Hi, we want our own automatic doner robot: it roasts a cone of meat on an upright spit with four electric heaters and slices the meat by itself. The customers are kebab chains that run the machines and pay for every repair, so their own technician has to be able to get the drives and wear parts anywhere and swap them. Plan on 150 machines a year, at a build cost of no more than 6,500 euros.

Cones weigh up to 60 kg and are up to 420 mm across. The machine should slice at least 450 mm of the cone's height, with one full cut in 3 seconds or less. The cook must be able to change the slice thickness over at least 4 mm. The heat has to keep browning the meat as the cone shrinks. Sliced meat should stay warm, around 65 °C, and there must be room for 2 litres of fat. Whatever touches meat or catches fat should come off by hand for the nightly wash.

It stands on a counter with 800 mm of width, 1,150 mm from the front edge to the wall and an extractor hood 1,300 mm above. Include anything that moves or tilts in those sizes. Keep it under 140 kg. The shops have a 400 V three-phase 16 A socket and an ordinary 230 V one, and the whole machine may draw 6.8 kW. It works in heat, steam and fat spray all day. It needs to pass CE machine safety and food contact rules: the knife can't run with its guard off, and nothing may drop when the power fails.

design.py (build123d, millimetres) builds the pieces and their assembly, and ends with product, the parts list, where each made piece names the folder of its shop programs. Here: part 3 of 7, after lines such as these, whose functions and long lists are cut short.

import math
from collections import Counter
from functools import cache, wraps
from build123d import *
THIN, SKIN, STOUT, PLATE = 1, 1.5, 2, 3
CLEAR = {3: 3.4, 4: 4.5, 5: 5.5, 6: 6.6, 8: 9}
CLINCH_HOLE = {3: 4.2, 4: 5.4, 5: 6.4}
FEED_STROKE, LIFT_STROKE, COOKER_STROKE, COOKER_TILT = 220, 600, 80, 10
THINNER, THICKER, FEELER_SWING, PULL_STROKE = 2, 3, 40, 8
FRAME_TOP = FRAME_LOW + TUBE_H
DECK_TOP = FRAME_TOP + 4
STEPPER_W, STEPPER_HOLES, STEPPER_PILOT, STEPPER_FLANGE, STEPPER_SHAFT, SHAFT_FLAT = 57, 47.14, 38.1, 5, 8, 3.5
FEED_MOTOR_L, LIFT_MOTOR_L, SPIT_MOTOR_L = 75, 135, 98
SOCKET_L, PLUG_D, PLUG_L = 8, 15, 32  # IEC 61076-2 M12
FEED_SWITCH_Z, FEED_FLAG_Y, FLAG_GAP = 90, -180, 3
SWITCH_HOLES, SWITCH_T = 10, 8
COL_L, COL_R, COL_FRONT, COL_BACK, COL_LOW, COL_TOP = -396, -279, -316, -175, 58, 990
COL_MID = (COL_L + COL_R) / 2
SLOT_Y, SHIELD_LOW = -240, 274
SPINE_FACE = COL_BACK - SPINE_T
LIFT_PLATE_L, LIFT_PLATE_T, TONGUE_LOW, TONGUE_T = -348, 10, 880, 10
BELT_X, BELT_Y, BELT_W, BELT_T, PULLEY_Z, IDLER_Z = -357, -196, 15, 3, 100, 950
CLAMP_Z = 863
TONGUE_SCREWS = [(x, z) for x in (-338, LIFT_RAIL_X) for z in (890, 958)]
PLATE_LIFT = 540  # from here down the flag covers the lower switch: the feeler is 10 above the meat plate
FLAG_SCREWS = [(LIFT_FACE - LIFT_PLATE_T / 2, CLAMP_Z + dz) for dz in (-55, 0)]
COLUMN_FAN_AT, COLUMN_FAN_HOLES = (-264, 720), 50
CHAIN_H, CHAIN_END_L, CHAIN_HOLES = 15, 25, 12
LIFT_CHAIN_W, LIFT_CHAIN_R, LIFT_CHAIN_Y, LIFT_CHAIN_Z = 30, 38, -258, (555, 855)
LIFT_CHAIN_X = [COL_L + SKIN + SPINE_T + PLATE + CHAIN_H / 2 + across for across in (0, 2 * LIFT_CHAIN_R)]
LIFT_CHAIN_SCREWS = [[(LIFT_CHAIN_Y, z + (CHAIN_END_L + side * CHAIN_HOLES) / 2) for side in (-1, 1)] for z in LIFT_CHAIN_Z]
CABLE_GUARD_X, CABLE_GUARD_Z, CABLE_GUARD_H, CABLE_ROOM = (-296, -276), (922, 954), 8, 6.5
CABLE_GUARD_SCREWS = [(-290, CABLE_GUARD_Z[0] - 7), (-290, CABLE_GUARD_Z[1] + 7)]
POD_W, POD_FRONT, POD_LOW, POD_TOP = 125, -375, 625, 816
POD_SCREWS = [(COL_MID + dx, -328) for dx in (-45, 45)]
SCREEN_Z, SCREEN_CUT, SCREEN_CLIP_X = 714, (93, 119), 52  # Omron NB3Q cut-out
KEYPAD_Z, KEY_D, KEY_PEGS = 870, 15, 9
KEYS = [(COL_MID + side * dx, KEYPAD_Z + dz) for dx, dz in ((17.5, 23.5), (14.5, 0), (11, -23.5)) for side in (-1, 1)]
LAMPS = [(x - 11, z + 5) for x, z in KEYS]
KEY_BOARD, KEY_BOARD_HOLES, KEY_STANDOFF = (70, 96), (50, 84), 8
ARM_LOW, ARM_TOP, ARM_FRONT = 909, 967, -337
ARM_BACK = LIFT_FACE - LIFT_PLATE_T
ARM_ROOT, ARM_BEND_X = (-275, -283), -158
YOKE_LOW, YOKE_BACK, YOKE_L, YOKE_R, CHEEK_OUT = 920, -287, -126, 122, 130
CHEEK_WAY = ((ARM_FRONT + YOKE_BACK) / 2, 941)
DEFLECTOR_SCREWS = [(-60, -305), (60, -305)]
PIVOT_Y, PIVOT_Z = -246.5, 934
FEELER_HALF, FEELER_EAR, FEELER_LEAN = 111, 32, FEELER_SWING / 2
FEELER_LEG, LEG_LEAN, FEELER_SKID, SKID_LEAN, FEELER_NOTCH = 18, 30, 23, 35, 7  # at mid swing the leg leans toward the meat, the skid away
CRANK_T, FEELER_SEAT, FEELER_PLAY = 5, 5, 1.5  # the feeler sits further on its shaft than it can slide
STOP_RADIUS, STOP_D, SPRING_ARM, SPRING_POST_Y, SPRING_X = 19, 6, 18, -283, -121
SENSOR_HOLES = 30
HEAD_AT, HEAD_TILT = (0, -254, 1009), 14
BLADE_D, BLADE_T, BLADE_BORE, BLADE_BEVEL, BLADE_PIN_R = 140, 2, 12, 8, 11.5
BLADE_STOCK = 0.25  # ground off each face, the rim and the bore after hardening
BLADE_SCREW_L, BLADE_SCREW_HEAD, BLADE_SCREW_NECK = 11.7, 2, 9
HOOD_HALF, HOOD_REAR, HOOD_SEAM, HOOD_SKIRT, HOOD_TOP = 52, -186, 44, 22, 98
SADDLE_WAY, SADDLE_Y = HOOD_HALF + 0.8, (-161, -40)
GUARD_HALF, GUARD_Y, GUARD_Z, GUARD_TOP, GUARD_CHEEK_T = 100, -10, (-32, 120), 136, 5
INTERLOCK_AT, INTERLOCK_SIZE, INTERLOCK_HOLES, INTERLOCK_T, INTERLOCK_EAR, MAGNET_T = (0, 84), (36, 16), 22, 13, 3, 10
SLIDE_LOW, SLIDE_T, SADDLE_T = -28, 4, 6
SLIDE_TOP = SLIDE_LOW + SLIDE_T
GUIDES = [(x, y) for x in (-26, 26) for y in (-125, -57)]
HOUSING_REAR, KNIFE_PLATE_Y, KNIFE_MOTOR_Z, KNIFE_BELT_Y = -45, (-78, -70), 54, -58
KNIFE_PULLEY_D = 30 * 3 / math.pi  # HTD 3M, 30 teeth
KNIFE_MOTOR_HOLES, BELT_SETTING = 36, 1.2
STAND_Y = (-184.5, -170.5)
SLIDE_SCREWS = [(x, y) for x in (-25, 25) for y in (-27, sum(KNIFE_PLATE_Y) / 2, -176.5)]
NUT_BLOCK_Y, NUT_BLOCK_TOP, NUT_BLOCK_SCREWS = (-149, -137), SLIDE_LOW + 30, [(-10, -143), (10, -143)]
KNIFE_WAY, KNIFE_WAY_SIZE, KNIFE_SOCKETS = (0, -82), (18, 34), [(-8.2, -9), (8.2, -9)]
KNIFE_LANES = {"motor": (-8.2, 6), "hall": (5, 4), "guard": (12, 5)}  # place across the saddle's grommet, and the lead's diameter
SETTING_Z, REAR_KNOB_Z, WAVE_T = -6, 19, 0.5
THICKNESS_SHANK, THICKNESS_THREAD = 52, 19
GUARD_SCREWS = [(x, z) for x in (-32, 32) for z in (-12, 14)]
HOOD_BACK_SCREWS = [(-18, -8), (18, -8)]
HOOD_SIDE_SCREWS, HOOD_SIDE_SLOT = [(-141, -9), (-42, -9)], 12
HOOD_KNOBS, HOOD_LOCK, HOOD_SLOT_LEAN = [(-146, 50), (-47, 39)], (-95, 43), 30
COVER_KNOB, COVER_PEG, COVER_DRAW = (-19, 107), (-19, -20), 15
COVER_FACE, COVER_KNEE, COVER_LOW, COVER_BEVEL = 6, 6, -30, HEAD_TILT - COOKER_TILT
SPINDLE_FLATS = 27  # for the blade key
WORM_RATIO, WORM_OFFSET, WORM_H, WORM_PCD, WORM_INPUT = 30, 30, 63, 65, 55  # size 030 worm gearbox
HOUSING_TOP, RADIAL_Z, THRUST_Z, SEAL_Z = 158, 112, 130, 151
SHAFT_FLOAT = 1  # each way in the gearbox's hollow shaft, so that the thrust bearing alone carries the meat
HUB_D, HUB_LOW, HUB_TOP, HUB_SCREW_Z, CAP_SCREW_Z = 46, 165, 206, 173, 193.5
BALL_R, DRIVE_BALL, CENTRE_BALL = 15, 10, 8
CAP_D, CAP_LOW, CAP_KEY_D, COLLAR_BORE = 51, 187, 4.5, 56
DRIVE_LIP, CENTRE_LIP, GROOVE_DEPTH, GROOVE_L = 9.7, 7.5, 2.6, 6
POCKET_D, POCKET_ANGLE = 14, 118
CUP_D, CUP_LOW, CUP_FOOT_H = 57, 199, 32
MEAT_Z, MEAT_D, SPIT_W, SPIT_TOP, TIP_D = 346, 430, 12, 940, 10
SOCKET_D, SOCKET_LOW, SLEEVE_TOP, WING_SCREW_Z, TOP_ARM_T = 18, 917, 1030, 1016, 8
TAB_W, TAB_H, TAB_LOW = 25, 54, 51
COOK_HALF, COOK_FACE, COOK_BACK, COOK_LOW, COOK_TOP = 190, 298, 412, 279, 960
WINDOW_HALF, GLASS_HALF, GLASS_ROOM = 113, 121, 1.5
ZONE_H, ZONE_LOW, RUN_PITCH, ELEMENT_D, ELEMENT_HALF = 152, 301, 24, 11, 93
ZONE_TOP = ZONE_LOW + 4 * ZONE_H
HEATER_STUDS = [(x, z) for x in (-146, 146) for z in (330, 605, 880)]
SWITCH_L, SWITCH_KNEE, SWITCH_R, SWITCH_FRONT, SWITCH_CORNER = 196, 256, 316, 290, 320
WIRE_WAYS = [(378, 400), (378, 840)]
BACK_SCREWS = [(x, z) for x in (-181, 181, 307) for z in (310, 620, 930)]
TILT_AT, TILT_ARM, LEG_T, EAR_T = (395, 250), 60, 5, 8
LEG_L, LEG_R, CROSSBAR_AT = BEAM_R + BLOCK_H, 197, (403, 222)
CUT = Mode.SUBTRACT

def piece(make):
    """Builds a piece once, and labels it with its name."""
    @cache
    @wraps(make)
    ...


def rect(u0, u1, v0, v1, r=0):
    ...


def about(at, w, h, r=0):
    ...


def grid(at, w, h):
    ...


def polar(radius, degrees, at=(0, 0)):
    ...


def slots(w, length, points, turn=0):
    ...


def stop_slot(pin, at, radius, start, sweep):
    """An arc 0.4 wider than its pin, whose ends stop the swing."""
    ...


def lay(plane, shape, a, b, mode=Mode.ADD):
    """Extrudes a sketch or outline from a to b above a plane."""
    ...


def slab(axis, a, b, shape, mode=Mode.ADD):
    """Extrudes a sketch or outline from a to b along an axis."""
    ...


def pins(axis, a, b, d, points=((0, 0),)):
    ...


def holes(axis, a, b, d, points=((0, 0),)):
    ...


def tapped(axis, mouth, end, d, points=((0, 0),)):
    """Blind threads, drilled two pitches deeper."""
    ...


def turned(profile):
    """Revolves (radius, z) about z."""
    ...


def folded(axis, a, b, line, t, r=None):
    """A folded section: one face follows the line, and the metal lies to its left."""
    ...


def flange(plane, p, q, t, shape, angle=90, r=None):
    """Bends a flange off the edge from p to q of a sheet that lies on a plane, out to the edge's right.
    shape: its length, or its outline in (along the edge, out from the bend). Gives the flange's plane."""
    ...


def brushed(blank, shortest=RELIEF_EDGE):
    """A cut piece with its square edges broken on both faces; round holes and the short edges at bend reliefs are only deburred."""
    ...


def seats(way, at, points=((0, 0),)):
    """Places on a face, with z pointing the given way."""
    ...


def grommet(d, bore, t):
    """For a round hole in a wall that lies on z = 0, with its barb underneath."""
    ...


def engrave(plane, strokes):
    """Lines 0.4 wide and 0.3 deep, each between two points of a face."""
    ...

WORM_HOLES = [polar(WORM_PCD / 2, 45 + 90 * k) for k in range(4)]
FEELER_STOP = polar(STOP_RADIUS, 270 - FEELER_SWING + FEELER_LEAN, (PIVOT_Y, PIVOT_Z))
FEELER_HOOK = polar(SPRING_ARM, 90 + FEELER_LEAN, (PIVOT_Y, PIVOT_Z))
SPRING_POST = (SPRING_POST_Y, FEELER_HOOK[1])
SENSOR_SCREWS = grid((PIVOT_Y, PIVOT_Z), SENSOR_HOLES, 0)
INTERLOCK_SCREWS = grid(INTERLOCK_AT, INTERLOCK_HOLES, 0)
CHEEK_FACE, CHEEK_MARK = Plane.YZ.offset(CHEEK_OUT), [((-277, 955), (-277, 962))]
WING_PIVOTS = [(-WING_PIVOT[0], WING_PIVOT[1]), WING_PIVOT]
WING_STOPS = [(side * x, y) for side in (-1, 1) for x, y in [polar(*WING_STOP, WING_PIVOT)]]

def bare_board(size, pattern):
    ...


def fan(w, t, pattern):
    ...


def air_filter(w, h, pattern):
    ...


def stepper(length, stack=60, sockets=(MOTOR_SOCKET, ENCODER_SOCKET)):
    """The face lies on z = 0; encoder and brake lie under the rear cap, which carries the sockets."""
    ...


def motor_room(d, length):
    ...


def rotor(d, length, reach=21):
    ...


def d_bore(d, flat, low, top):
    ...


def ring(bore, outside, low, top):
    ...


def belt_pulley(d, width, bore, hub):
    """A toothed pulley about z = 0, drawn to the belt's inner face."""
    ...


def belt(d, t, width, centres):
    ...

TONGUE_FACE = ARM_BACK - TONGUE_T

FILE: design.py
@piece
def make_switch_flag():  # passes over both lift switches
    face = SPINE_FACE - SWITCH_T - FLAG_GAP
    with BuildPart() as part:
        folded("z", CLAMP_Z - LIFT_STROKE + PLATE_LIFT, CLAMP_Z + 12, [(LIFT_PLATE_L, ARM_BACK), (LIFT_PLATE_L, face), (BELT_X - 11, face)], STOUT)
        holes("x", LIFT_PLATE_L - STOUT, LIFT_PLATE_L, CLEAR[4], FLAG_SCREWS)
    return part.part


@piece
def make_column_fan():
    with BuildPart() as part:
        fan(60, 15, COLUMN_FAN_HOLES)
    return part.part


@piece
def make_column_filter():
    with BuildPart() as part:
        air_filter(93, 110, COLUMN_FAN_HOLES)
    return part.part


# Controls

POD_FACE = (638, 790)
POD_LINE = [(COL_FRONT, POD_TOP), (-338, POD_TOP), (POD_FRONT, POD_FACE[1]), (POD_FRONT, POD_FACE[0]), (-340, POD_LOW), (COL_FRONT, POD_LOW)]


@piece
def make_pod():
    half = POD_W / 2 - SKIN
    with BuildPart() as part:
        folded("x", COL_MID - half, COL_MID + half, POD_LINE, SKIN)
        slab("y", POD_FRONT, POD_FRONT + SKIN, about((COL_MID, SCREEN_Z), *SCREEN_CUT), CUT)
        holes("z", POD_LOW - 1, POD_TOP + 1, CLEAR[4], POD_SCREWS)
    return part.part


@piece
def make_pod_side():
    with BuildPart() as part:
        slab("x", -SKIN / 2, SKIN / 2, [POD_LINE[0], *[(*p, 2 * SKIN) for p in POD_LINE[1:-1]], POD_LINE[-1]])
    return part.part


@piece
def make_pod_bracket():
    with BuildPart() as part:
        slab("z", 0, 5, rect(-52, 52, -20, 0))
        holes("z", 0, 5, 4, [(x - COL_MID, y - COL_FRONT) for x, y in POD_SCREWS])
    return part.part


@piece
def make_touchscreen():
    with BuildPart() as part:
        slab("z", 0, 6, about((0, 0), 104, 129, 2))
        chamfer(part.edges().group_by(Axis.Z)[-1], 1.5)
        slab("z", 5, 6, about((0, 0), 93, 118, 1), CUT)
        slab("z", -44, 0, about((0, 0), SCREEN_CUT[0] - 0.2, SCREEN_CUT[1] - 0.2, 1))
        for side in (-1, 1):
            slab("z", -18, -14, about((side * (SCREEN_CUT[0] / 2 - 0.1), 0), 6, 12), CUT)
    return part.part


@piece
def make_screen_clip():
    side = SCREEN_CUT[0] / 2 - 0.1
    with BuildPart() as part:
        slab("y", -6, 6, [(side - 3, -18), (side + 10, -18), (side + 10, -10), (side, -10), (side, -14), (side - 3, -14)])
        holes("z", -18, -10, 4, [(SCREEN_CLIP_X, 0)])
    return part.part


@piece
def make_screen_front():
    with BuildPart() as part:
        slab("z", 5, 6, about((0, 0), 93, 118, 1))
        slab("z", 5, 6, about((0, 1), 60, 78), CUT)
    return part.part


@piece
def make_screen_display():
    with BuildPart() as part:
        slab("z", 5, 5.8, about((0, 1), 60, 78))
    return part.part


@piece
def make_keypad_film():
    keys = [(x - COL_MID, z - KEYPAD_Z) for x, z in KEYS]
    with BuildPart() as part:
        with BuildSketch():
            with BuildLine():
                Polyline((-36, 37), (-28, -43), (28, -43), (36, 37))
                ThreePointArc((36, 37), (0, 50), (-36, 37))
            make_face()
        extrude(amount=0.5)
        fillet(part.edges().filter_by(Axis.Z), 3)
        holes("z", 0, 0.5, KEY_D + 1, keys)
        holes("z", 0, 0.5, 4.2, [(x - COL_MID, z - KEYPAD_Z) for x, z in LAMPS])
    return part.part


@piece
def make_key_seal():  # shuts the gap round a key, and gives with it
    with BuildPart() as part:
        ring(KEY_D - 0.2, KEY_D + 1.1, -SKIN, 0)
        ring(KEY_D - 0.2, KEY_D + 4, -SKIN - 1, -SKIN)
    return part.part


@piece
def make_lamp_lens():
    with BuildPart() as part:
        turned([(0, -6), (1.3, -6), (1.54, -5.5), (1.54, 0), (2, 0), (2, 0.6), (1, 1.2), (0, 1.3)])
    return part.part


@piece
def make_key_board():
    with BuildPart() as part:
        bare_board(KEY_BOARD, KEY_BOARD_HOLES)
        holes("z", 0, 1.6, 2, [peg for x, z in KEYS for peg in grid((x - COL_MID, z - KEYPAD_Z), 0, KEY_PEGS)])
    return part.part


def key():
    slab("z", 0, 4, about((0, 0), 12, 12, 0.5))
    pins("z", -1.5, 0, 1.7, grid((0, 0), 0, KEY_PEGS))
    turned([(0, 4), (KEY_D / 2, 4), (KEY_D / 2, KEY_STANDOFF + 2, 1), (0, KEY_STANDOFF + 2)])


@piece
def make_power_key():
    with BuildPart() as part:
        key()
    return part.part


@piece
def make_slice_key():
    with BuildPart() as part:
        key()
    return part.part


@piece
def make_carve_key():
    with BuildPart() as part:
        key()
    return part.part


@piece
def make_cook_key():
    with BuildPart() as part:
        key()
    return part.part


@piece
def make_turn_key():
    with BuildPart() as part:
        key()
    return part.part


@piece
def make_stop_plate():
    with BuildPart() as part:
        slab("z", 0, THIN, about((0, 0), 42, 48, 3))
        holes("z", 0, THIN, 22.3)
    return part.part


@piece
def make_stop_body():
    with BuildPart() as part:
        turned([(0, -44), (10.9, -44), (10.9, -18), (11, -18), (11, THIN), (14.5, THIN), (14.5, 11, 2), (6, 11), (6, 5), (0, 5)])
    return part.part


@piece
def make_stop_head():
    with BuildPart() as part:
        turned([(0, 5), (6, 5), (6, 15), (14, 15), (20, 21), (20, 29, 3), (0, 32)])
    return part.part


@piece
def make_stop_nut():
    with BuildPart() as part:
        ring(22, 29, 0, 7)
    return part.part


# Arm

ARM_R = -CHEEK_OUT
ARM_PLAN = [(ARM_ROOT[0], TONGUE_FACE), ARM_ROOT, (ARM_BEND_X, ARM_FRONT), (ARM_R, ARM_FRONT), (ARM_R, ARM_BACK), (-205, ARM_BACK), (-205, TONGUE_FACE)]


@piece
def make_tongue():
    with BuildPart() as part:
        slab("y", TONGUE_FACE, ARM_BACK, [(LIFT_PLATE_L, TONGUE_LOW, 4), (-288, TONGUE_LOW, 4), (-288, ARM_LOW, 4), (-205, ARM_LOW), (-205, ARM_TOP), (LIFT_PLATE_L, ARM_TOP, 4)])
        holes("y", TONGUE_FACE, ARM_BACK, CLEAR[6], TONGUE_SCREWS)
        holes("y", TONGUE_FACE, ARM_BACK, 3, CABLE_GUARD_SCREWS)
    return part.part


@piece
def make_arm_bracket():
    faces = (LIFT_CHAIN_X[1] + CHAIN_H / 2, LIFT_CHAIN_X[1] + CHAIN_H / 2 + PLATE)
    with BuildPart() as part:
        slab("x", *faces, rect(LIFT_CHAIN_Y - LIFT_CHAIN_W / 2, TONGUE_FACE, LIFT_CHAIN_Z[1], TONGUE_LOW + 22, 1))
        holes("x", *faces, CLEAR[3], LIFT_CHAIN_SCREWS[1])
    return part.part


@piece
def make_cable_guard():  # carries the head's leads through the column's slot, clear of its edge
    (low, top), face = CABLE_GUARD_Z, TONGUE_FACE - CABLE_GUARD_H
    with BuildPart() as part:
        slab("x", *CABLE_GUARD_X, rect(face, TONGUE_FACE, low - 12, top + 12))
        slab("x", *CABLE_GUARD_X, rect(TONGUE_FACE - CABLE_ROOM, TONGUE_FACE, low, top), CUT)
        holes("y", face, TONGUE_FACE, CLEAR[3], CABLE_GUARD_SCREWS)
    return part.part


@piece
def make_arm_plate():
    with BuildPart() as part:
        slab("z", 0, STOUT, ARM_PLAN)
    return part.part


@piece
def make_arm_front():
    with BuildPart() as part:
        folded("z", ARM_LOW + STOUT, ARM_TOP - STOUT, [(ARM_ROOT[0], SLOT_Y - 14), *ARM_PLAN[1:4]], STOUT)
    return part.part


@piece
def make_arm_back():
    with BuildPart() as part:
        slab("y", ARM_BACK - STOUT, ARM_BACK, rect(-205, ARM_R, ARM_LOW + STOUT, ARM_TOP - STOUT))
    return part.part


@piece
def make_left_cheek():
    faces = (ARM_R, YOKE_L)
    with BuildPart() as part:
        slab("x", *faces, [(ARM_FRONT, YOKE_LOW - PLATE), (ARM_FRONT + 14, ARM_LOW), (ARM_BACK, ARM_LOW, 2), (ARM_BACK, ARM_TOP, 2), (ARM_FRONT, ARM_TOP)])
        holes("x", *faces, 18.3, [(PIVOT_Y, PIVOT_Z)])
        holes("x", *faces, 24, [CHEEK_WAY])
        holes("x", *faces, 3, [*SENSOR_SCREWS, SPRING_POST])
        holes("x", *faces, STOP_D + 0.1, [FEELER_STOP])
    return part.part


@piece
def make_feeler_stop():
    with BuildPart() as part:
        pins("z", 0, -FEELER_HALF - STOUT - 0.5 - ARM_R, STOP_D)
    return part.part


@piece
def make_cheek_grommet():
    with BuildPart() as part:
        grommet(24, 18, YOKE_L - ARM_R)
    return part.part


@piece
def make_right_cheek():
    with BuildPart() as part:
        slab("x", YOKE_R, CHEEK_OUT, rect(ARM_FRONT, PIVOT_Y + 14, YOKE_LOW - PLATE, ARM_TOP, 1.5))
        holes("x", YOKE_R, CHEEK_OUT, 16, [(PIVOT_Y, PIVOT_Z)])
        engrave(CHEEK_FACE, CHEEK_MARK)
    return part.part


def under_saddle(y):
    """The height of the saddle's underside at y."""
    tilt = math.radians(HEAD_TILT)
    return HEAD_AT[2] + (y - HEAD_AT[1]) * math.tan(tilt) + (SLIDE_LOW - SADDLE_T) / math.cos(tilt)


@piece
def make_yoke():
    """Its top is turned down along both sides of the sloping saddle; seams and corner reliefs are welded shut."""
    bend = 2 * STOUT
    edge, front, back = SADDLE_WAY + bend, ARM_FRONT + bend + 0.5, YOKE_BACK - STOUT - 0.2
    with BuildPart() as part:
        folded("x", YOKE_L, YOKE_R, [(YOKE_BACK, ARM_TOP), (ARM_FRONT, ARM_TOP), (ARM_FRONT, YOKE_LOW)], STOUT)
        slab("y", ARM_FRONT, YOKE_BACK, rect(-SADDLE_WAY, SADDLE_WAY, under_saddle(ARM_FRONT), ARM_TOP), CUT)
        slab("y", ARM_FRONT, YOKE_BACK, rect(-edge, edge, ARM_TOP - bend, ARM_TOP), CUT)
        for ends in (((edge, back), (edge, front)), ((-edge, front), (-edge, back))):
            flange(Plane.XY.offset(ARM_TOP - STOUT), *ends, STOUT, 12, -90)
    return part.part


@piece
def make_yoke_back():
    """It reaches up to the saddle, and is welded tight all round: nothing that the blade throws gets into the yoke."""
    with BuildPart() as part:
        slab("y", YOKE_BACK - STOUT, YOKE_BACK, rect(YOKE_L, YOKE_R, YOKE_LOW, ARM_TOP - STOUT))
        slab("y", YOKE_BACK - STOUT, YOKE_BACK, rect(-SADDLE_WAY, SADDLE_WAY, YOKE_LOW, under_saddle(YOKE_BACK - STOUT)))
    return part.part


@piece
def make_yoke_floor():
    with BuildPart() as part:
        slab("z", YOKE_LOW - PLATE, YOKE_LOW, rect(YOKE_L, YOKE_R, ARM_FRONT, YOKE_BACK))
        holes("z", YOKE_LOW - PLATE, YOKE_LOW, 3, DEFLECTOR_SCREWS)
        slab("z", YOKE_LOW - PLATE, YOKE_LOW, slots(17, 100, [(0, DEFLECTOR_SCREWS[0][1] + 1.5)]), CUT)  # above the deflector, to turn the knife's lead upward
    return part.part


@piece
def make_deflector():
    under = YOKE_LOW - PLATE
    with BuildPart() as part:
        folded("x", -87, 87, [(YOKE_BACK - 6, under), (-316, under), (-334, under - 10)], SKIN)
        holes("z", under - SKIN, under, CLEAR[3], DEFLECTOR_SCREWS)
    return part.part


@piece
def make_saddle():
    faces = (SLIDE_LOW - SADDLE_T, SLIDE_LOW)
    with BuildPart() as part:
        slab("z", *faces, rect(-HOOD_HALF - 0.6, HOOD_HALF + 0.6, *SADDLE_Y, 1))
        holes("z", *faces, 5, GUIDES)
        holes("z", *faces, 4, NUT_BLOCK_SCREWS)
        slab("z", *faces, slots(*KNIFE_WAY_SIZE, [KNIFE_WAY]), CUT)
    return part.part


@piece
def make_saddle_grommet():
    with BuildPart() as part:
        slab("z", 0, SADDLE_T - 0.5, slots(*[size + 0.1 for size in KNIFE_WAY_SIZE], [(0, 0)]))
        for x, d in KNIFE_LANES.values():
            holes("z", 0, SADDLE_T, d + 0.5, [(x, 0)])
    return part.part


@piece
def make_saddle_nose():
    low, top, half, tilt = -56, SLIDE_LOW - SADDLE_T, HOOD_HALF - 2 * SKIN, math.radians(HEAD_TILT)
    floor, front, lean, height = Plane.XY.offset(low), SADDLE_Y[0] + 7, math.tan(tilt), top - low - 2 * SKIN
    rear = (ARM_FRONT - 0.4 - HEAD_AT[1]) / math.cos(tilt) + low * lean
    with BuildPart() as part:
        lay(floor, rect(-half, half, front, rear), 0, SKIN)
        flange(floor, (half, front), (half, rear), SKIN, [(0, 0), (rear - front, 0), (rear - front + lean * height, height), (-lean * height, height)])
        flange(floor, (-half, rear), (-half, front), SKIN, [(0, 0), (rear - front, 0), (rear - front + lean * height, height), (-lean * height, height)])
        flange(floor, (-half, front), (half, front), SKIN, rect(0.2 - SKIN, 2 * half + SKIN - 0.2, 0, height + 0.8), 90 - HEAD_TILT)
    return part.part


# Feeler, about its pivot

@piece
def make_feeler():
    """Its top edge lies on the pivot, and only its knee touches the meat: on any cone up to 10 degrees the whole swing reads depth, 0.27 a degree.
    The controller adds the slope of its own path, 0.4 a degree. The skid rides over lumps and over the uncut foot, so that the cut runs out."""
    knee, shoulder = polar(FEELER_LEG, 270 + LEG_LEAN), polar(FEELER_NOTCH, 270 + LEG_LEAN)
    with BuildPart() as part:
        folded("x", -FEELER_HALF, FEELER_HALF, [polar(FEELER_SKID, 270 - SKID_LEAN, knee), knee, shoulder], STOUT)
        folded("x", FEELER_NOTCH - FEELER_HALF, FEELER_HALF - FEELER_NOTCH, [shoulder, (0, 0)], STOUT)
    return part.part


def feeler_ear(tail, t=STOUT):
    slab("x", -t / 2, t / 2, [(-20, -FEELER_EAR, 4), (8, -FEELER_EAR, 6), *([(8, 6), (4, SPRING_ARM + 5, 3), (-4, SPRING_ARM + 5, 3), (-9, 3)] if tail else [(8, 8, 6), (-9, 8, 6)]), (-20, -8, 4)])


@piece
def make_left_ear():
    with BuildPart() as part:
        feeler_ear(True)
        holes("x", -STOUT, STOUT, 6.2)
        holes("x", -STOUT, STOUT, 3.3, [(0, SPRING_ARM)])
    return part.part


@piece
def make_feeler_crank():
    """Clamped on the sensor's shaft, it stays on the arm. The spring keeps its pin pressed against the feeler's ear, so no motion is lost."""
    with BuildPart() as part:
        feeler_ear(True, CRANK_T)
        holes("x", -CRANK_T, CRANK_T, 6)
        holes("x", -CRANK_T, CRANK_T, 3, [(0, SPRING_ARM)])
        holes("y", 0, 8, 3)
        slab("x", -CRANK_T, CRANK_T, stop_slot(STOP_D, (0, 0), STOP_RADIUS, 270 - FEELER_SWING, FEELER_SWING), CUT)
    return part.part

@piece
def make_spring_hook():
    with BuildPart() as part:
        turned([(0, -3), (1.5, -3), (1.5, -0.5), (0.8, -0.5), (0.8, 0.5), (1.5, 0.5), (1.5, 12.5), (1, 13), (0, 13)])
    return part.part


@piece
def make_right_ear():
    with BuildPart() as part:
        feeler_ear(False)
        holes("x", -STOUT, STOUT, 6.1)
    return part.part


@piece
def make_angle_sensor():
    with BuildPart() as part:
        slab("z", 0, 2, slots(20, SENSOR_HOLES + 8, [(0, 0)]))
        pins("z", -28, 0, 18)
        holes("z", -16.05, 2, 6.05)
        holes("z", -14.05, -7.95, 10.1)
        holes("z", 0, 2, CLEAR[3], grid((0, 0), SENSOR_HOLES, 0))
    return part.part


@piece
def make_sensor_shaft():
    ear = -FEELER_HALF - STOUT - YOKE_L
    with BuildPart() as part:
        pins("z", -16, ear + FEELER_SEAT, 6)
        pins("z", -14, -8, 10)
        slab("z", ear - CRANK_T, ear + FEELER_SEAT, rect(2.5, 4, -4, 4), CUT)
    return part.part


@piece
def make_feeler_spring():
    with BuildPart() as part:
        ring(3.6, 4.8, 0, FEELER_HOOK[0] - SPRING_POST_Y - 3)
    return part.part


BARREL_L, BARREL_BORE_END, BARREL_NOSE = 31, 25, FEELER_HALF + STOUT + FEELER_PLAY - CHEEK_OUT


@piece
def make_pull_barrel():  # its nose keeps the feeler from sliding off; with the pin pulled, the feeler is swung out past it
    with BuildPart() as part:
        turned([(6.3, BARREL_NOSE), (7, BARREL_NOSE), (7, -8), (8, -7), (8, -2), (7, -2), (7, 0), (9.5, 0), (9.5, BARREL_L - 1), (8.5, BARREL_L), (3.05, BARREL_L), (3.05, BARREL_BORE_END), (6, BARREL_BORE_END), (6, BARREL_NOSE + 0.3)])
    return part.part


@piece
def make_pull_pin():
    ear = FEELER_HALF + STOUT - CHEEK_OUT
    with BuildPart() as part:
        turned([(0, ear - 5), (2, ear - 5), (3, ear - 4), (3, ear), (5.95, ear), (5.95, 5), (3.75, 5), (3.75, BARREL_BORE_END - PULL_STROKE),
                (3, BARREL_BORE_END - PULL_STROKE), (3, BARREL_L + 10.4), (2.4, BARREL_L + 11), (0, BARREL_L + 11)])
    return part.part


@piece
def make_pull_spring():
    with BuildPart() as part:
        ring(8.9, 10.5, 0, BARREL_BORE_END - 5)
    return part.part


@piece
def make_pull_knob():
    with BuildPart() as part:
        with Locations((0, 0, 12)):
            Sphere(12.5)
        split(bisect_by=Plane.XY, keep=Keep.TOP)
        pins("z", 0, 3, 12)
        holes("z", 0, 13, 6)
    return part.part


# Knife unit, about the middle of the blade

@piece
def make_knife_slide():
    half, faces, shift = HOOD_HALF - SKIN, (SLIDE_LOW, SLIDE_TOP), (THINNER - THICKER) / 2
    with BuildPart() as part:
        folded("y", STAND_Y[0] + SKIN, GUARD_Y, [(-half, -3), (-half, SLIDE_LOW), (half, SLIDE_LOW), (half, -3)], SLIDE_T, 5)
        slab("z", *faces, slots(8.1, 8 + THINNER + THICKER, [(x, y + shift) for x, y in GUIDES], 90), CUT)
        slab("z", *faces, rect(-16.5, 16.5, NUT_BLOCK_Y[0] - THICKER - 1, NUT_BLOCK_Y[1] + THINNER + 1, 1), CUT)
        slab("z", *faces, about((KNIFE_WAY[0], KNIFE_WAY[1] + shift), KNIFE_WAY_SIZE[1] + 2, KNIFE_WAY_SIZE[0] + THINNER + THICKER, 8), CUT)
        with Locations(*seats("-z", SLIDE_LOW, SLIDE_SCREWS)):
            CounterSinkHole(CLEAR[4] / 2, 4.6, SLIDE_T, 90)
        holes("x", -half, half, 4, HOOD_SIDE_SCREWS)
    return part.part


@piece
def make_guide_bush():
    with BuildPart() as part:
        turned([(CLEAR[5] / 2, 0), (3.7, 0), (4, 0.3), (4, SLIDE_T + 0.2), (7, SLIDE_T + 0.2), (7, 6), (CLEAR[5] / 2, 6)])
    return part.part


@piece
def make_thickness_nut():
    with BuildPart() as part:
        slab("z", SLIDE_LOW, NUT_BLOCK_TOP, rect(-15, 15, *NUT_BLOCK_Y))
        holes("z", SLIDE_LOW, NUT_BLOCK_TOP, CLEAR[4], NUT_BLOCK_SCREWS)
        holes("y", *NUT_BLOCK_Y, 6, [(0, SETTING_Z)])
    return part.part


CLIP_Z = HOOD_REAR - WAVE_T - STAND_Y[1]


@piece
def make_thickness_screw():
    with BuildPart() as part:
        turned([(0, -THICKNESS_SHANK), (2.4, -THICKNESS_SHANK), (3, 0.6 - THICKNESS_SHANK), (3, CLIP_Z - 0.8), (2, CLIP_Z - 0.8), (2, CLIP_Z - 0.05), (3, CLIP_Z - 0.05), (3, 0), (6, 0), (6, 4), (10, 4), (10, 11.3), (9.3, 12), (0, 12)])
    return part.part


@piece
def make_thickness_washer():  # takes up the screw's end play
    with BuildPart() as part:
        ring(6.4, 12, 0, WAVE_T)
    return part.part


@piece
def make_thumb_screw():
    with BuildPart() as part:
        turned([(0, -6), (2, -6), (2.5, -5.5), (2.5, 0), (6, 0), (6, 6), (10, 6), (10, 11.3), (9.3, 12), (0, 12)])
    return part.part


@piece
def make_knob_stand():
    with BuildPart() as part:
        slab("y", *STAND_Y, rect(-32, 32, SLIDE_TOP, REAR_KNOB_Z + 6))
        holes("y", *STAND_Y, 6.1, [(0, SETTING_Z)])
        holes("y", *STAND_Y, 5, [(0, REAR_KNOB_Z)])
        holes("y", *STAND_Y, 3, HOOD_BACK_SCREWS)
        tapped("z", SLIDE_TOP, SLIDE_TOP + 10, 4, SLIDE_SCREWS[2::3])
    return part.part


@piece
def make_spindle_housing():
    with BuildPart() as part:
        slab("y", HOUSING_REAR - 3, GUARD_Y, rect(-39, 39, SLIDE_TOP, 22))
        holes("y", HOUSING_REAR - 3, GUARD_Y, 24)
        holes("y", HOUSING_REAR, GUARD_Y, 28)
        chamfer(part.edges().filter_by(GeomType.CIRCLE).sort_by(Axis.Y)[-1], 0.6)
        tapped("y", GUARD_Y, GUARD_Y - 9, 4, GUARD_SCREWS)
        tapped("z", SLIDE_TOP, SLIDE_TOP + 10, 4, SLIDE_SCREWS[0::3])
    return part.part


def bearing_ring(bore, outside, width, outer):
    race = bore + 0.32 * (outside - bore)
    ring(*((race + 0.1, outside) if outer else (bore, race)), 0, width)


@piece
def make_spindle_bearing():
    with BuildPart() as part:
        bearing_ring(12, 28, 8, True)
    return part.part


@piece
def make_spindle_race():
    with BuildPart() as part:
        bearing_ring(12, 28, 8, False)
    return part.part


@piece
def make_bearing_spacer():
    with BuildPart() as part:
        ring(24, 27.9, HOUSING_REAR + 8, GUARD_Y - 15)
    return part.part


@piece
def make_race_spacer():  # takes the press force from one inner ring to the other
    with BuildPart() as part:
        ring(12.2, 16, HOUSING_REAR + 8, GUARD_Y - 15)
    return part.part


@piece
def make_spindle_seal():
    with BuildPart() as part:
        ring(16, 28, 0, 7)
        holes("z", 0, 3, 24)
    return part.part


@piece
def make_spindle():
    back, r = KNIFE_BELT_Y - 11, BLADE_BORE / 2 - 0.05
    with BuildPart() as part:
        turned([(0, back), (4.5, back), (5, back + 0.5), (5, HOUSING_REAR - 0.5), (5.5, HOUSING_REAR - 0.5), (6, HOUSING_REAR), (6, GUARD_Y - 7), (6.9, GUARD_Y - 7), (8, GUARD_Y - 4.5), (8, -BLADE_T - 4),
                (16, -BLADE_T - 4), (16, -BLADE_T), (r, -BLADE_T), (r, -0.3), (0, -0.3)])
        tapped("z", 0, -12, 6)
        holes("z", -BLADE_T - 0.5, 0, BLADE_SCREW_NECK + 0.5)
        holes("z", -BLADE_T - 4, -BLADE_T, 3, [(BLADE_PIN_R, 0)])
        slab("z", back, KNIFE_BELT_Y, rect(4.5, 6, -4, 4), CUT)
        for side in (-1, 1):
            slab("z", -BLADE_T - 4, -BLADE_T, about((0, side * (SPINDLE_FLATS / 2 + 2)), 32, 4), CUT)
    return part.part


def blade_blank():
    faces = (-BLADE_T - BLADE_STOCK, BLADE_STOCK)
    with BuildPart() as part:
        ring(BLADE_BORE - 2 * BLADE_STOCK, BLADE_D + 2 * BLADE_STOCK, *faces)
        holes("z", *faces, 3.2, [(BLADE_PIN_R, 0)])
    return part.part


@piece
def make_blade():
    with BuildPart() as part:
        turned([(BLADE_BORE / 2, 0), (BLADE_D / 2, 0), (BLADE_D / 2 - BLADE_BEVEL, -BLADE_T), (BLADE_BORE / 2, -BLADE_T)])
        holes("z", -BLADE_T, 0, 3.2, [(BLADE_PIN_R, 0)])
    return part.part


@piece
def make_blade_pin():
    with BuildPart() as part:
        pins("z", 0, 6, 3)
    return part.part


@piece
def make_blade_screw():
    """Its head is flat, to pass under the cover; a neck that sinks into the spindle stiffens it."""
    top, tip, neck = BLADE_SCREW_HEAD, BLADE_SCREW_HEAD - BLADE_SCREW_L, BLADE_SCREW_NECK / 2
    with BuildPart() as part:
        turned([(0, tip), (2.4, tip), (3, tip + 0.6), (3, -BLADE_T - 1.5), (2.3, -BLADE_T - 1.5), (2.3, -BLADE_T), (neck, -BLADE_T), (neck, 0), (10, 0), (10, top - 0.3), (9.7, top), (0, top)])
        holes("z", 0, top, 3, grid((0, 0), 13, 0))  # for the blade key
    return part.part


@piece
def make_spindle_pulley():
    with BuildPart() as part:
        belt_pulley(KNIFE_PULLEY_D - 2, 9, 10, 5)
        ring(10, 16, KNIFE_BELT_Y - HOUSING_REAR, -6)
        holes("z", KNIFE_BELT_Y - HOUSING_REAR, -12, 12.1)
    return part.part


@piece
def make_motor_pulley():
    with BuildPart() as part:
        belt_pulley(KNIFE_PULLEY_D - 2, 9, STEPPER_SHAFT, 5)
    return part.part


@piece
def make_knife_belt():
    with BuildPart() as part:
        belt(KNIFE_PULLEY_D, 2, 9, KNIFE_MOTOR_Z)
    return part.part


KNIFE_MOTOR_SCREWS = grid((0, KNIFE_MOTOR_Z), KNIFE_MOTOR_HOLES, KNIFE_MOTOR_HOLES)


@piece
def make_knife_motor_plate():
    with BuildPart() as part:
        slab("y", *KNIFE_PLATE_Y, [(-32, SLIDE_TOP), (32, SLIDE_TOP), (32, KNIFE_MOTOR_Z + 29, 8), (-32, KNIFE_MOTOR_Z + 29, 8)])
        slab("y", *KNIFE_PLATE_Y, [(-19, SLIDE_TOP), (19, SLIDE_TOP), (19, 22, 12), (-19, 22, 12)], CUT)  # the belt comes off through this arch
        holes("y", *KNIFE_PLATE_Y, 25 + BELT_SETTING, [(0, KNIFE_MOTOR_Z)])
        holes("y", *KNIFE_PLATE_Y, 4 + BELT_SETTING, KNIFE_MOTOR_SCREWS)
        tapped("z", SLIDE_TOP, SLIDE_TOP + 10, 4, SLIDE_SCREWS[1::3])
    return part.part


@piece
def make_knife_motor():
    with BuildPart() as part:
        slab("z", -74, 0, about((0, 0), 57, 57, 14))
        pins("z", 0, 2, 25)
        holes("z", -9, 0, 4, grid((0, 0), KNIFE_MOTOR_HOLES, KNIFE_MOTOR_HOLES))
        pins("y", 28.5, 28.5 + SOCKET_L, 12, KNIFE_SOCKETS)
        motor_room(28, 55)
    return part.part


@piece
def make_knife_rotor():
    with BuildPart() as part:
        rotor(28, 55, 27)
    return part.part


@piece
def make_guard():
    half, face = GUARD_HALF - SKIN, GUARD_Y + PLATE
    with BuildPart() as part:
        slab("y", GUARD_Y, face, rect(-half, half, *GUARD_Z))
        holes("y", GUARD_Y, face, 24)  # keeps seal and bearings in their bore
        slab("y", GUARD_Y, face, rect(-9, 9, GUARD_Z[0], 0), CUT)
        holes("y", GUARD_Y, face, 3, INTERLOCK_SCREWS)
        with Locations(*seats("+y", face, GUARD_SCREWS)):
            CounterSinkHole(CLEAR[4] / 2, 4.5, PLATE, 90)
    return part.part


@piece
def make_guard_cheek():
    low, top = GUARD_Z
    with BuildPart() as part:
        slab("x", -GUARD_CHEEK_T / 2, GUARD_CHEEK_T / 2, [(-27, low, 3), (GUARD_Y, low), (GUARD_Y, top), (-27, top, 3)])
        holes("x", -GUARD_CHEEK_T, GUARD_CHEEK_T, 5, [COVER_KNOB])
        holes("x", -GUARD_CHEEK_T, GUARD_CHEEK_T, 4, [COVER_PEG])
    return part.part


@piece
def make_guard_switch():  # under the hood, it senses the cover's magnet through the guard
    with BuildPart() as part:
        slab("z", 0, INTERLOCK_T, about((0, 0), *INTERLOCK_SIZE, 2))
        holes("z", 0, INTERLOCK_EAR, CLEAR[3], grid((0, 0), INTERLOCK_HOLES, 0))
        holes("z", INTERLOCK_EAR, INTERLOCK_T, 7, grid((0, 0), INTERLOCK_HOLES, 0))
    return part.part


@piece
def make_guard_magnet():  # inside the blade cover, above the blade
    with BuildPart() as part:
        slab("z", 0, MAGNET_T, about((0, 0), *INTERLOCK_SIZE, 2))
        holes("z", 0, 7, 3, grid((0, 0), INTERLOCK_HOLES, 0))
    return part.part


@piece
def make_cover_peg():
    with BuildPart() as part:
        pins("z", 0, 8, 4)
    return part.part


@piece
def make_blade_cover():
    """Its lower band is bent in toward the blade, parallel to the steepest cone that the cooker tilts for, and stands clear of the blade screw."""
    face, low, top = Plane.XZ.offset(-COVER_FACE), COVER_LOW, GUARD_TOP - 8
    half = GUARD_HALF - 2 * SKIN
    with BuildPart() as part:
        folded("z", COVER_KNEE + 2, top - 2, [(GUARD_HALF, -12), (GUARD_HALF, COVER_FACE), (-GUARD_HALF, COVER_FACE), (-GUARD_HALF, -12)], SKIN)
        lay(face, rect(2 - half, half - 2, COVER_KNEE, top), 0, SKIN)
        roof = flange(face, (half - 2, top), (2 - half, top), SKIN, 14, 60)
        flange(roof, (0, -14), (2 * half - 4, -14), SKIN, 9, 40)
        flange(face, (2 - half, COVER_KNEE), (half - 2, COVER_KNEE), SKIN, COVER_KNEE - low, COVER_BEVEL)
        for x in (-GUARD_HALF, GUARD_HALF - SKIN):
            slab("x", x, x + SKIN, [(1, low, 2), (-27, low + 2, 1), (-27, 122, 4), (-18, GUARD_TOP - 1, 2), (-12, GUARD_TOP - 1), (1, top - 2), (-12, top - 2), (-12, COVER_KNEE + 2), (1, COVER_KNEE + 2)])
        holes("x", -GUARD_HALF, GUARD_HALF, CLEAR[5], [COVER_KNOB])
        holes("y", COVER_FACE - SKIN, COVER_FACE, CLEAR[3], INTERLOCK_SCREWS)
        slab("x", -GUARD_HALF, GUARD_HALF, slots(CLEAR[4], 30 + CLEAR[4], [polar(15, 270 - COVER_DRAW, COVER_PEG)], 90 - COVER_DRAW), CUT)
    return part.part


def hood_side(x):
    slab("x", x, x + SKIN, [(-178, HOOD_SEAM), (-162, 62, 4), (GUARD_Y, 62), (GUARD_Y, HOOD_SEAM)])
    slab("x", x, x + SKIN, rect(GUARD_Y - TAB_W - 0.5, GUARD_Y, SLIDE_LOW, SLIDE_LOW + TAB_H + 1.5), CUT)
    slab("x", x, x + SKIN, slots(CLEAR[4], HOOD_SIDE_SLOT + CLEAR[4], [(y - HOOD_SIDE_SLOT / 2, z) for y, z in HOOD_SIDE_SCREWS]), CUT)
    holes("x", x, x + SKIN, CLINCH_HOLE[5], HOOD_KNOBS)


@piece
def make_hood_side():  # welded on, as the brake can't fold so deep a channel
    with BuildPart() as part:
        slab("x", HOOD_HALF - SKIN, HOOD_HALF, rect(HOOD_REAR, GUARD_Y, SLIDE_LOW + 1, HOOD_SEAM))
        hood_side(HOOD_HALF - SKIN)
        holes("x", HOOD_HALF - SKIN, HOOD_HALF, CLINCH_HOLE[3], [HOOD_LOCK])
    return part.part


@piece
def make_lower_hood():
    with BuildPart() as part:
        folded("z", SLIDE_LOW + 1, HOOD_SEAM, [(-HOOD_HALF, GUARD_Y), (-HOOD_HALF, HOOD_REAR), (HOOD_HALF - SKIN, HOOD_REAR)], SKIN)
        hood_side(-HOOD_HALF)
        holes("y", HOOD_REAR, HOOD_REAR + SKIN, 6.5, [(0, SETTING_Z), (0, REAR_KNOB_Z)])
        holes("y", HOOD_REAR, HOOD_REAR + SKIN, CLEAR[3], HOOD_BACK_SCREWS)
    return part.part


@piece
def make_upper_hood():
    """A fixed guard over the belt: besides the thumb screws, three socket screws hold it, two of them in round holes on its left."""
    half, knee, chin = HOOD_HALF + SKIN, -154, (-185, 48)
    roof, angle = Plane.XY.offset(HOOD_TOP - SKIN), math.degrees(math.atan2(HOOD_TOP - chin[1], knee - chin[0]))
    with BuildPart() as part:
        folded("y", knee + 2, GUARD_Y, [(half, HOOD_SKIRT), (half, HOOD_TOP), (-half, HOOD_TOP), (-half, HOOD_SKIRT)], SKIN)
        lay(roof, rect(4 - half, half - 4, knee + 1, knee + 2), 0, SKIN)
        flange(roof, (4 - half, knee + 1), (half - 4, knee + 1), SKIN, rect(-2, 2 * half - 6, 0, math.dist((knee, HOOD_TOP), chin) - 2), -angle)
        for x in (-half, half - SKIN):
            slab("x", x, x + SKIN, [(knee + 2, HOOD_SKIRT), (knee + 2, HOOD_TOP - 4), (knee - 1, HOOD_TOP - 4), chin, (chin[0] + 3, HOOD_SKIRT, 2)])
        for d, points in ((5, HOOD_KNOBS), (3, [HOOD_LOCK])):
            slab("x", 0, half, slots(CLEAR[d], 60 + CLEAR[d], [polar(30, 270 - HOOD_SLOT_LEAN, at) for at in points], 90 - HOOD_SLOT_LEAN), CUT)
        holes("x", -half, 0, CLEAR[5], HOOD_KNOBS)
    return part.part


# Spit

WORM_Z, WHEEL_LOW = FRAME_TOP - WORM_H / 2, FRAME_TOP - WORM_H - 0.5
SHAFT_LOW, SHAFT_SHOULDER = WHEEL_LOW - SHAFT_FLOAT, FRAME_TOP + SHAFT_FLOAT


@piece
def make_worm_gearbox():
    h = WORM_H / 2
    with BuildPart() as part:
        slab("z", -h, h, rect(-40, 40, -40, 57, 5))
        pins("z", h, h + 2.5, 55)
        pins("x", -WORM_INPUT, -40, 46, [(WORM_OFFSET, 0)])
        slab("x", -WORM_INPUT, 9 - WORM_INPUT, about((WORM_OFFSET, 0), 58, 58, 4))
        holes("x", -WORM_INPUT, 2 - WORM_INPUT, STEPPER_PILOT + 0.05, [(WORM_OFFSET, 0)])
        holes("x", -WORM_INPUT, 30.05, 16.05, [(WORM_OFFSET, 0)])
        holes("x", -WORM_INPUT, 9 - WORM_INPUT, 5, grid((WORM_OFFSET, 0), STEPPER_HOLES, STEPPER_HOLES))
        holes("z", -h, h + 2.5, 25.05)
        holes("z", -8.05, 8.05, 43.5)
        holes("z", h - 11, h, 6, WORM_HOLES)
    return part.part


@piece
def make_worm():
    with BuildPart() as part:
        pins("z", 3, WORM_INPUT + 30, 16)
        d_bore(STEPPER_SHAFT, SHAFT_FLAT, 3, 21)
    return part.part


@piece
def make_worm_wheel():
    with BuildPart() as part:
        ring(14, 25, WHEEL_LOW - WORM_Z, WORM_H / 2)
        ring(14, 43, -8, 8)
        slab("z", WHEEL_LOW - WORM_Z, WORM_H / 2, about((7, 0), 4.6, 5), CUT)
    return part.part


@piece
def make_spit_motor():
    with BuildPart() as part:
        stepper(SPIT_MOTOR_L)
    return part.part


@piece
def make_spit_rotor():
    with BuildPart() as part:
        rotor(36, 60)
    return part.part


@piece
def make_spit_housing():
    low, top = DECK_TOP, HOUSING_TOP
    with BuildPart() as part:
        turned([(20.5, low), (40, low), (40, low + 8), (25, low + 8), (25, top - 1), (24, top), (18, top), (17.5, top - 0.5), (17.5, SEAL_Z), (15.1, SEAL_Z), (15.1, THRUST_Z),
                (10.5, THRUST_Z), (10.5, RADIAL_Z + 13), (17, RADIAL_Z + 13), (17, RADIAL_Z + 12), (20, RADIAL_Z + 12), (20, low + 0.5)])
        holes("z", low, low + 8, CLEAR[6], WORM_HOLES)
    return part.part


@piece
def make_spit_spacer():  # keeps the bearing from creeping down; half a millimetre short, so that the screws clamp the deck
    with BuildPart() as part:
        ring(34, 39.8, FRAME_TOP + 2.5, RADIAL_Z - 0.5)
    return part.part


@piece
def make_spit_bearing():
    with BuildPart() as part:
        bearing_ring(17, 40, 12, True)
    return part.part


@piece
def make_spit_race():
    with BuildPart() as part:
        bearing_ring(17, 40, 12, False)
    return part.part


@piece
def make_thrust_seat():
    with BuildPart() as part:
        ring(18, 30, 0, 6.2)
    return part.part


@piece
def make_thrust_washer():
    with BuildPart() as part:
        ring(17, 29.8, 6.2, 9)
    return part.part


@piece
def make_spit_seal():
    with BuildPart() as part:
        ring(25, 35, 0, 7)
    return part.part


KEY_Z, KEY_L = WORM_Z, 30


@piece
def make_spit_shaft():  # it stands on its collar; the end washer seats on the shaft, clear of the worm wheel, and only keeps it from being lifted out
    collar, top = THRUST_Z + 9, HUB_LOW + 17
    with BuildPart() as part:
        turned([(0, SHAFT_LOW), (6.5, SHAFT_LOW), (6.99, SHAFT_LOW + 0.5), (6.99, SHAFT_SHOULDER), (8, SHAFT_SHOULDER), (8.5, SHAFT_SHOULDER + 1), (8.5, collar), (12, collar),
                (12.5, collar + 1), (12.5, HUB_LOW - 3), (11.25, HUB_LOW), (9.98, HUB_LOW), (9.98, top - 0.5), (9.5, top), (0, top)])
        tapped("z", SHAFT_LOW, SHAFT_LOW + 13, 6)
        slab("x", 4, 8, slots(5, KEY_L, [(0, KEY_Z)], 90), CUT)
        slab("x", 9, 11, about((0, HUB_SCREW_Z), 12, 8), CUT)
    return part.part


@piece
def make_spit_key():
    with BuildPart() as part:
        slab("x", 4, 9, slots(5, KEY_L, [(0, 0)], 90))
    return part.part


BALL_Z = HUB_TOP + DRIVE_BALL / 2
CENTRE_Z, CAP_TOP, CUP_FACE = BALL_Z + 2, BALL_Z + 1.9, BALL_Z + DRIVE_BALL / 2 - GROOVE_DEPTH
POCKET_LOW = HUB_TOP - POCKET_D / 2 / math.tan(math.radians(POCKET_ANGLE / 2))


@piece
def make_hub():
    r, post = HUB_D / 2, CENTRE_BALL / 2
    with BuildPart() as part:
        turned([(10.5, HUB_LOW), (r - 1, HUB_LOW), (r, HUB_LOW + 1), (r, HUB_TOP - 0.5), (r - 0.5, HUB_TOP), (post, HUB_TOP),
                (post, CENTRE_Z - post), (0, CENTRE_Z - post), (0, HUB_LOW + 19), (10, HUB_LOW + 19), (10, HUB_LOW + 0.5)])
        with Locations(*seats("+z", POCKET_LOW, grid((0, 0), 2 * BALL_R, 0))):  # the balls drop in to free the spit, and climb out again
            Cone(0, POCKET_D / 2, HUB_TOP - POCKET_LOW, align=(Align.CENTER, Align.CENTER, Align.MIN), mode=CUT)
        holes("x", 0, r, 6, [(0, HUB_SCREW_Z)])
        for side in (-1, 1):
            holes("y", side * (r - 1.5), side * r, 4.2, [(0, CAP_SCREW_Z)])
    return part.part


@piece
def make_hub_cap():
    """Cages the three balls under lips that are smaller than they are. Two release keys in its side turn it."""
    bore, r, boss = HUB_D / 2 + 0.05, CAP_D / 2, CENTRE_Z + 2.2
    with BuildPart() as part:
        turned([(bore + 0.5, CAP_LOW), (r, CAP_LOW), (r, CAP_TOP - 2), (r - 2, CAP_TOP), (8.5, CAP_TOP), (5, boss), (CENTRE_LIP / 2, boss), (CENTRE_LIP / 2, boss - 0.6),
                (CENTRE_BALL / 2 + 0.1, boss - 0.6), (CENTRE_BALL / 2 + 0.1, HUB_TOP), (bore, HUB_TOP), (bore, CAP_LOW + 0.5)])
        holes("z", HUB_TOP, CAP_TOP - 0.5, DRIVE_BALL + 0.2, grid((0, 0), 0, 2 * BALL_R))
        holes("z", HUB_TOP, CAP_TOP, DRIVE_LIP, grid((0, 0), 0, 2 * BALL_R))
        holes("y", -r, r, 4, [(0, CAP_SCREW_Z)])
        holes("x", -r, r, CAP_KEY_D, [(0, CAP_SCREW_Z)])
    return part.part


@piece
def make_cup_foot():
    """Under 60 kg its grooves pass 17 Nm before they ride over the balls; the skirt stays on the hub's cap when they do."""
    r, bore, top, centre = CUP_D / 2, CAP_D / 2 + 0.5, CUP_LOW + CUP_FOOT_H, CENTRE_Z + CENTRE_BALL / 2 + 0.2
    with BuildPart() as part:
        turned([(0, centre), (9, centre), (9, CUP_FACE), (bore, CUP_FACE), (bore, CUP_LOW + 2), (bore + 1.2, CUP_LOW), (r - 0.5, CUP_LOW), (r, CUP_LOW + 0.5), (r, top - 4), (r - 2.1, top - 4), (r - 2.1, top), (0, top)])
        for turn in range(0, 360, 90):
            with Locations(Location((0, 0, BALL_Z), (0, 0, turn)) * Location((BALL_R - GROOVE_L / 2, 0, 0), (0, 90, 0))):
                Cylinder(DRIVE_BALL / 2, GROOVE_L, align=(Align.CENTER, Align.CENTER, Align.MIN), mode=CUT)
                with Locations((0, 0, 0), (0, 0, GROOVE_L)):
                    Sphere(DRIVE_BALL / 2, mode=CUT)
    return part.part


@piece
def make_cup_tube():
    with BuildPart() as part:
        ring(CUP_D - 4, CUP_D, CUP_LOW + CUP_FOOT_H - 4, MEAT_Z - PLATE)
    return part.part


@piece
def make_spit_flange():
    with BuildPart() as part:
        pins("z", MEAT_Z - PLATE, MEAT_Z, 130)
        slab("z", MEAT_Z - PLATE, MEAT_Z, about((0, 0), SPIT_W + 0.3, SPIT_W + 0.3), CUT)
    return part.part


@piece
def make_spit_bar():
    with BuildPart() as part:
        slab("z", CUP_LOW + CUP_FOOT_H, SOCKET_LOW - 3, about((0, 0), SPIT_W, SPIT_W))
        turned([(0, SOCKET_LOW - 3), (TIP_D / 2, SOCKET_LOW - 3), (TIP_D / 2, SPIT_TOP - 8), (1.5, SPIT_TOP), (0, SPIT_TOP)])
    return part.part


def meat_plate_blank():
    half = SPIT_W / 2 + 0.3
    with BuildPart() as part:
        pins("z", 0, PLATE, MEAT_D)
        slab("z", 0, PLATE, [(-half, -half), (half, -half), (half, MEAT_D / 2 - 12), (half + 8, MEAT_D / 2), (-half - 8, MEAT_D / 2), (-half, MEAT_D / 2 - 12)], CUT)
        holes("z", 0, PLATE, 7, [(0, 12 - MEAT_D / 2)])
    return part.part


@piece
def make_meat_plate():
    return brushed(meat_plate_blank())


# Cooker

COOK_FLOOR, COOK_ROOF = COOK_LOW - PLATE, COOK_TOP + PLATE
PANE = rect(GLASS_ROOM - WINDOW_HALF, WINDOW_HALF - GLASS_ROOM, ZONE_LOW + GLASS_ROOM, ZONE_TOP - GLASS_ROOM, 2)
WINDOW = rect(-WINDOW_HALF, WINDOW_HALF, ZONE_LOW + 5, ZONE_TOP - 5, 12)
SWITCH_PLAN = [(SWITCH_L, COOK_BACK), (SWITCH_L, SWITCH_FRONT), (SWITCH_KNEE, SWITCH_FRONT), (SWITCH_R, SWITCH_CORNER), (SWITCH_R, COOK_BACK)]
HANDLE_FEET, HANDLE_D, HANDLE_OUT, HANDLE_H, HANDLE_R = grid((0, 291), 50, 0), 4, 10, 40, 6
SILL_FACE, SILL_SCREWS, GLASS_LAND = COOK_FACE - SKIN, grid((0, 291), 76, 0), 104


def cooker_shell_blank():
    face = (COOK_FACE, COOK_FACE + SKIN)
    with BuildPart() as part:
        folded("z", COOK_LOW, COOK_TOP, [(18 - COOK_HALF, COOK_BACK), (-COOK_HALF, COOK_BACK), (-COOK_HALF, COOK_FACE), (COOK_HALF, COOK_FACE), (COOK_HALF, COOK_BACK), (COOK_HALF - 18, COOK_BACK)], SKIN)
        slab("y", *face, WINDOW, CUT)
        slab("y", *face, rect(-WINDOW_HALF, WINDOW_HALF, ZONE_LOW, ZONE_LOW + 30, 1), CUT)
        holes("y", *face, 4, HEATER_STUDS)
        holes("y", *face, CLINCH_HOLE[4], SILL_SCREWS)
        holes("y", COOK_BACK - SKIN, COOK_BACK, CLINCH_HOLE[3], BACK_SCREWS[:6])
        holes("x", COOK_HALF - SKIN, COOK_HALF, 30.2, WIRE_WAYS)
    return part.part


@piece
def make_cooker_shell():
    return brushed(cooker_shell_blank())


def cooker_lid(low, left, right):
    slab("z", low, low + PLATE, rect(left, right, COOK_FACE, COOK_BACK, 3))
    for x, y in WING_PIVOTS:
        slab("z", low, low + PLATE, [(x - 7.5, COOK_FACE), (x - 7.5, y - 7.5, 7), (x + 7.5, y - 7.5, 7), (x + 7.5, COOK_FACE)])
    holes("z", low, low + PLATE, 6.2, WING_PIVOTS)


def cooker_roof_blank():
    with BuildPart() as part:
        cooker_lid(COOK_TOP, -COOK_HALF, COOK_HALF)
        holes("z", COOK_TOP, COOK_ROOF, 4, WING_STOPS)
    return part.part


@piece
def make_cooker_roof():
    return brushed(cooker_roof_blank())


def cooker_floor_blank():
    with BuildPart() as part:
        cooker_lid(COOK_FLOOR, LEG_L - EAR_T, SWITCH_L - 0.5)
    return part.part


@piece
def make_cooker_floor():
    return brushed(cooker_floor_blank())
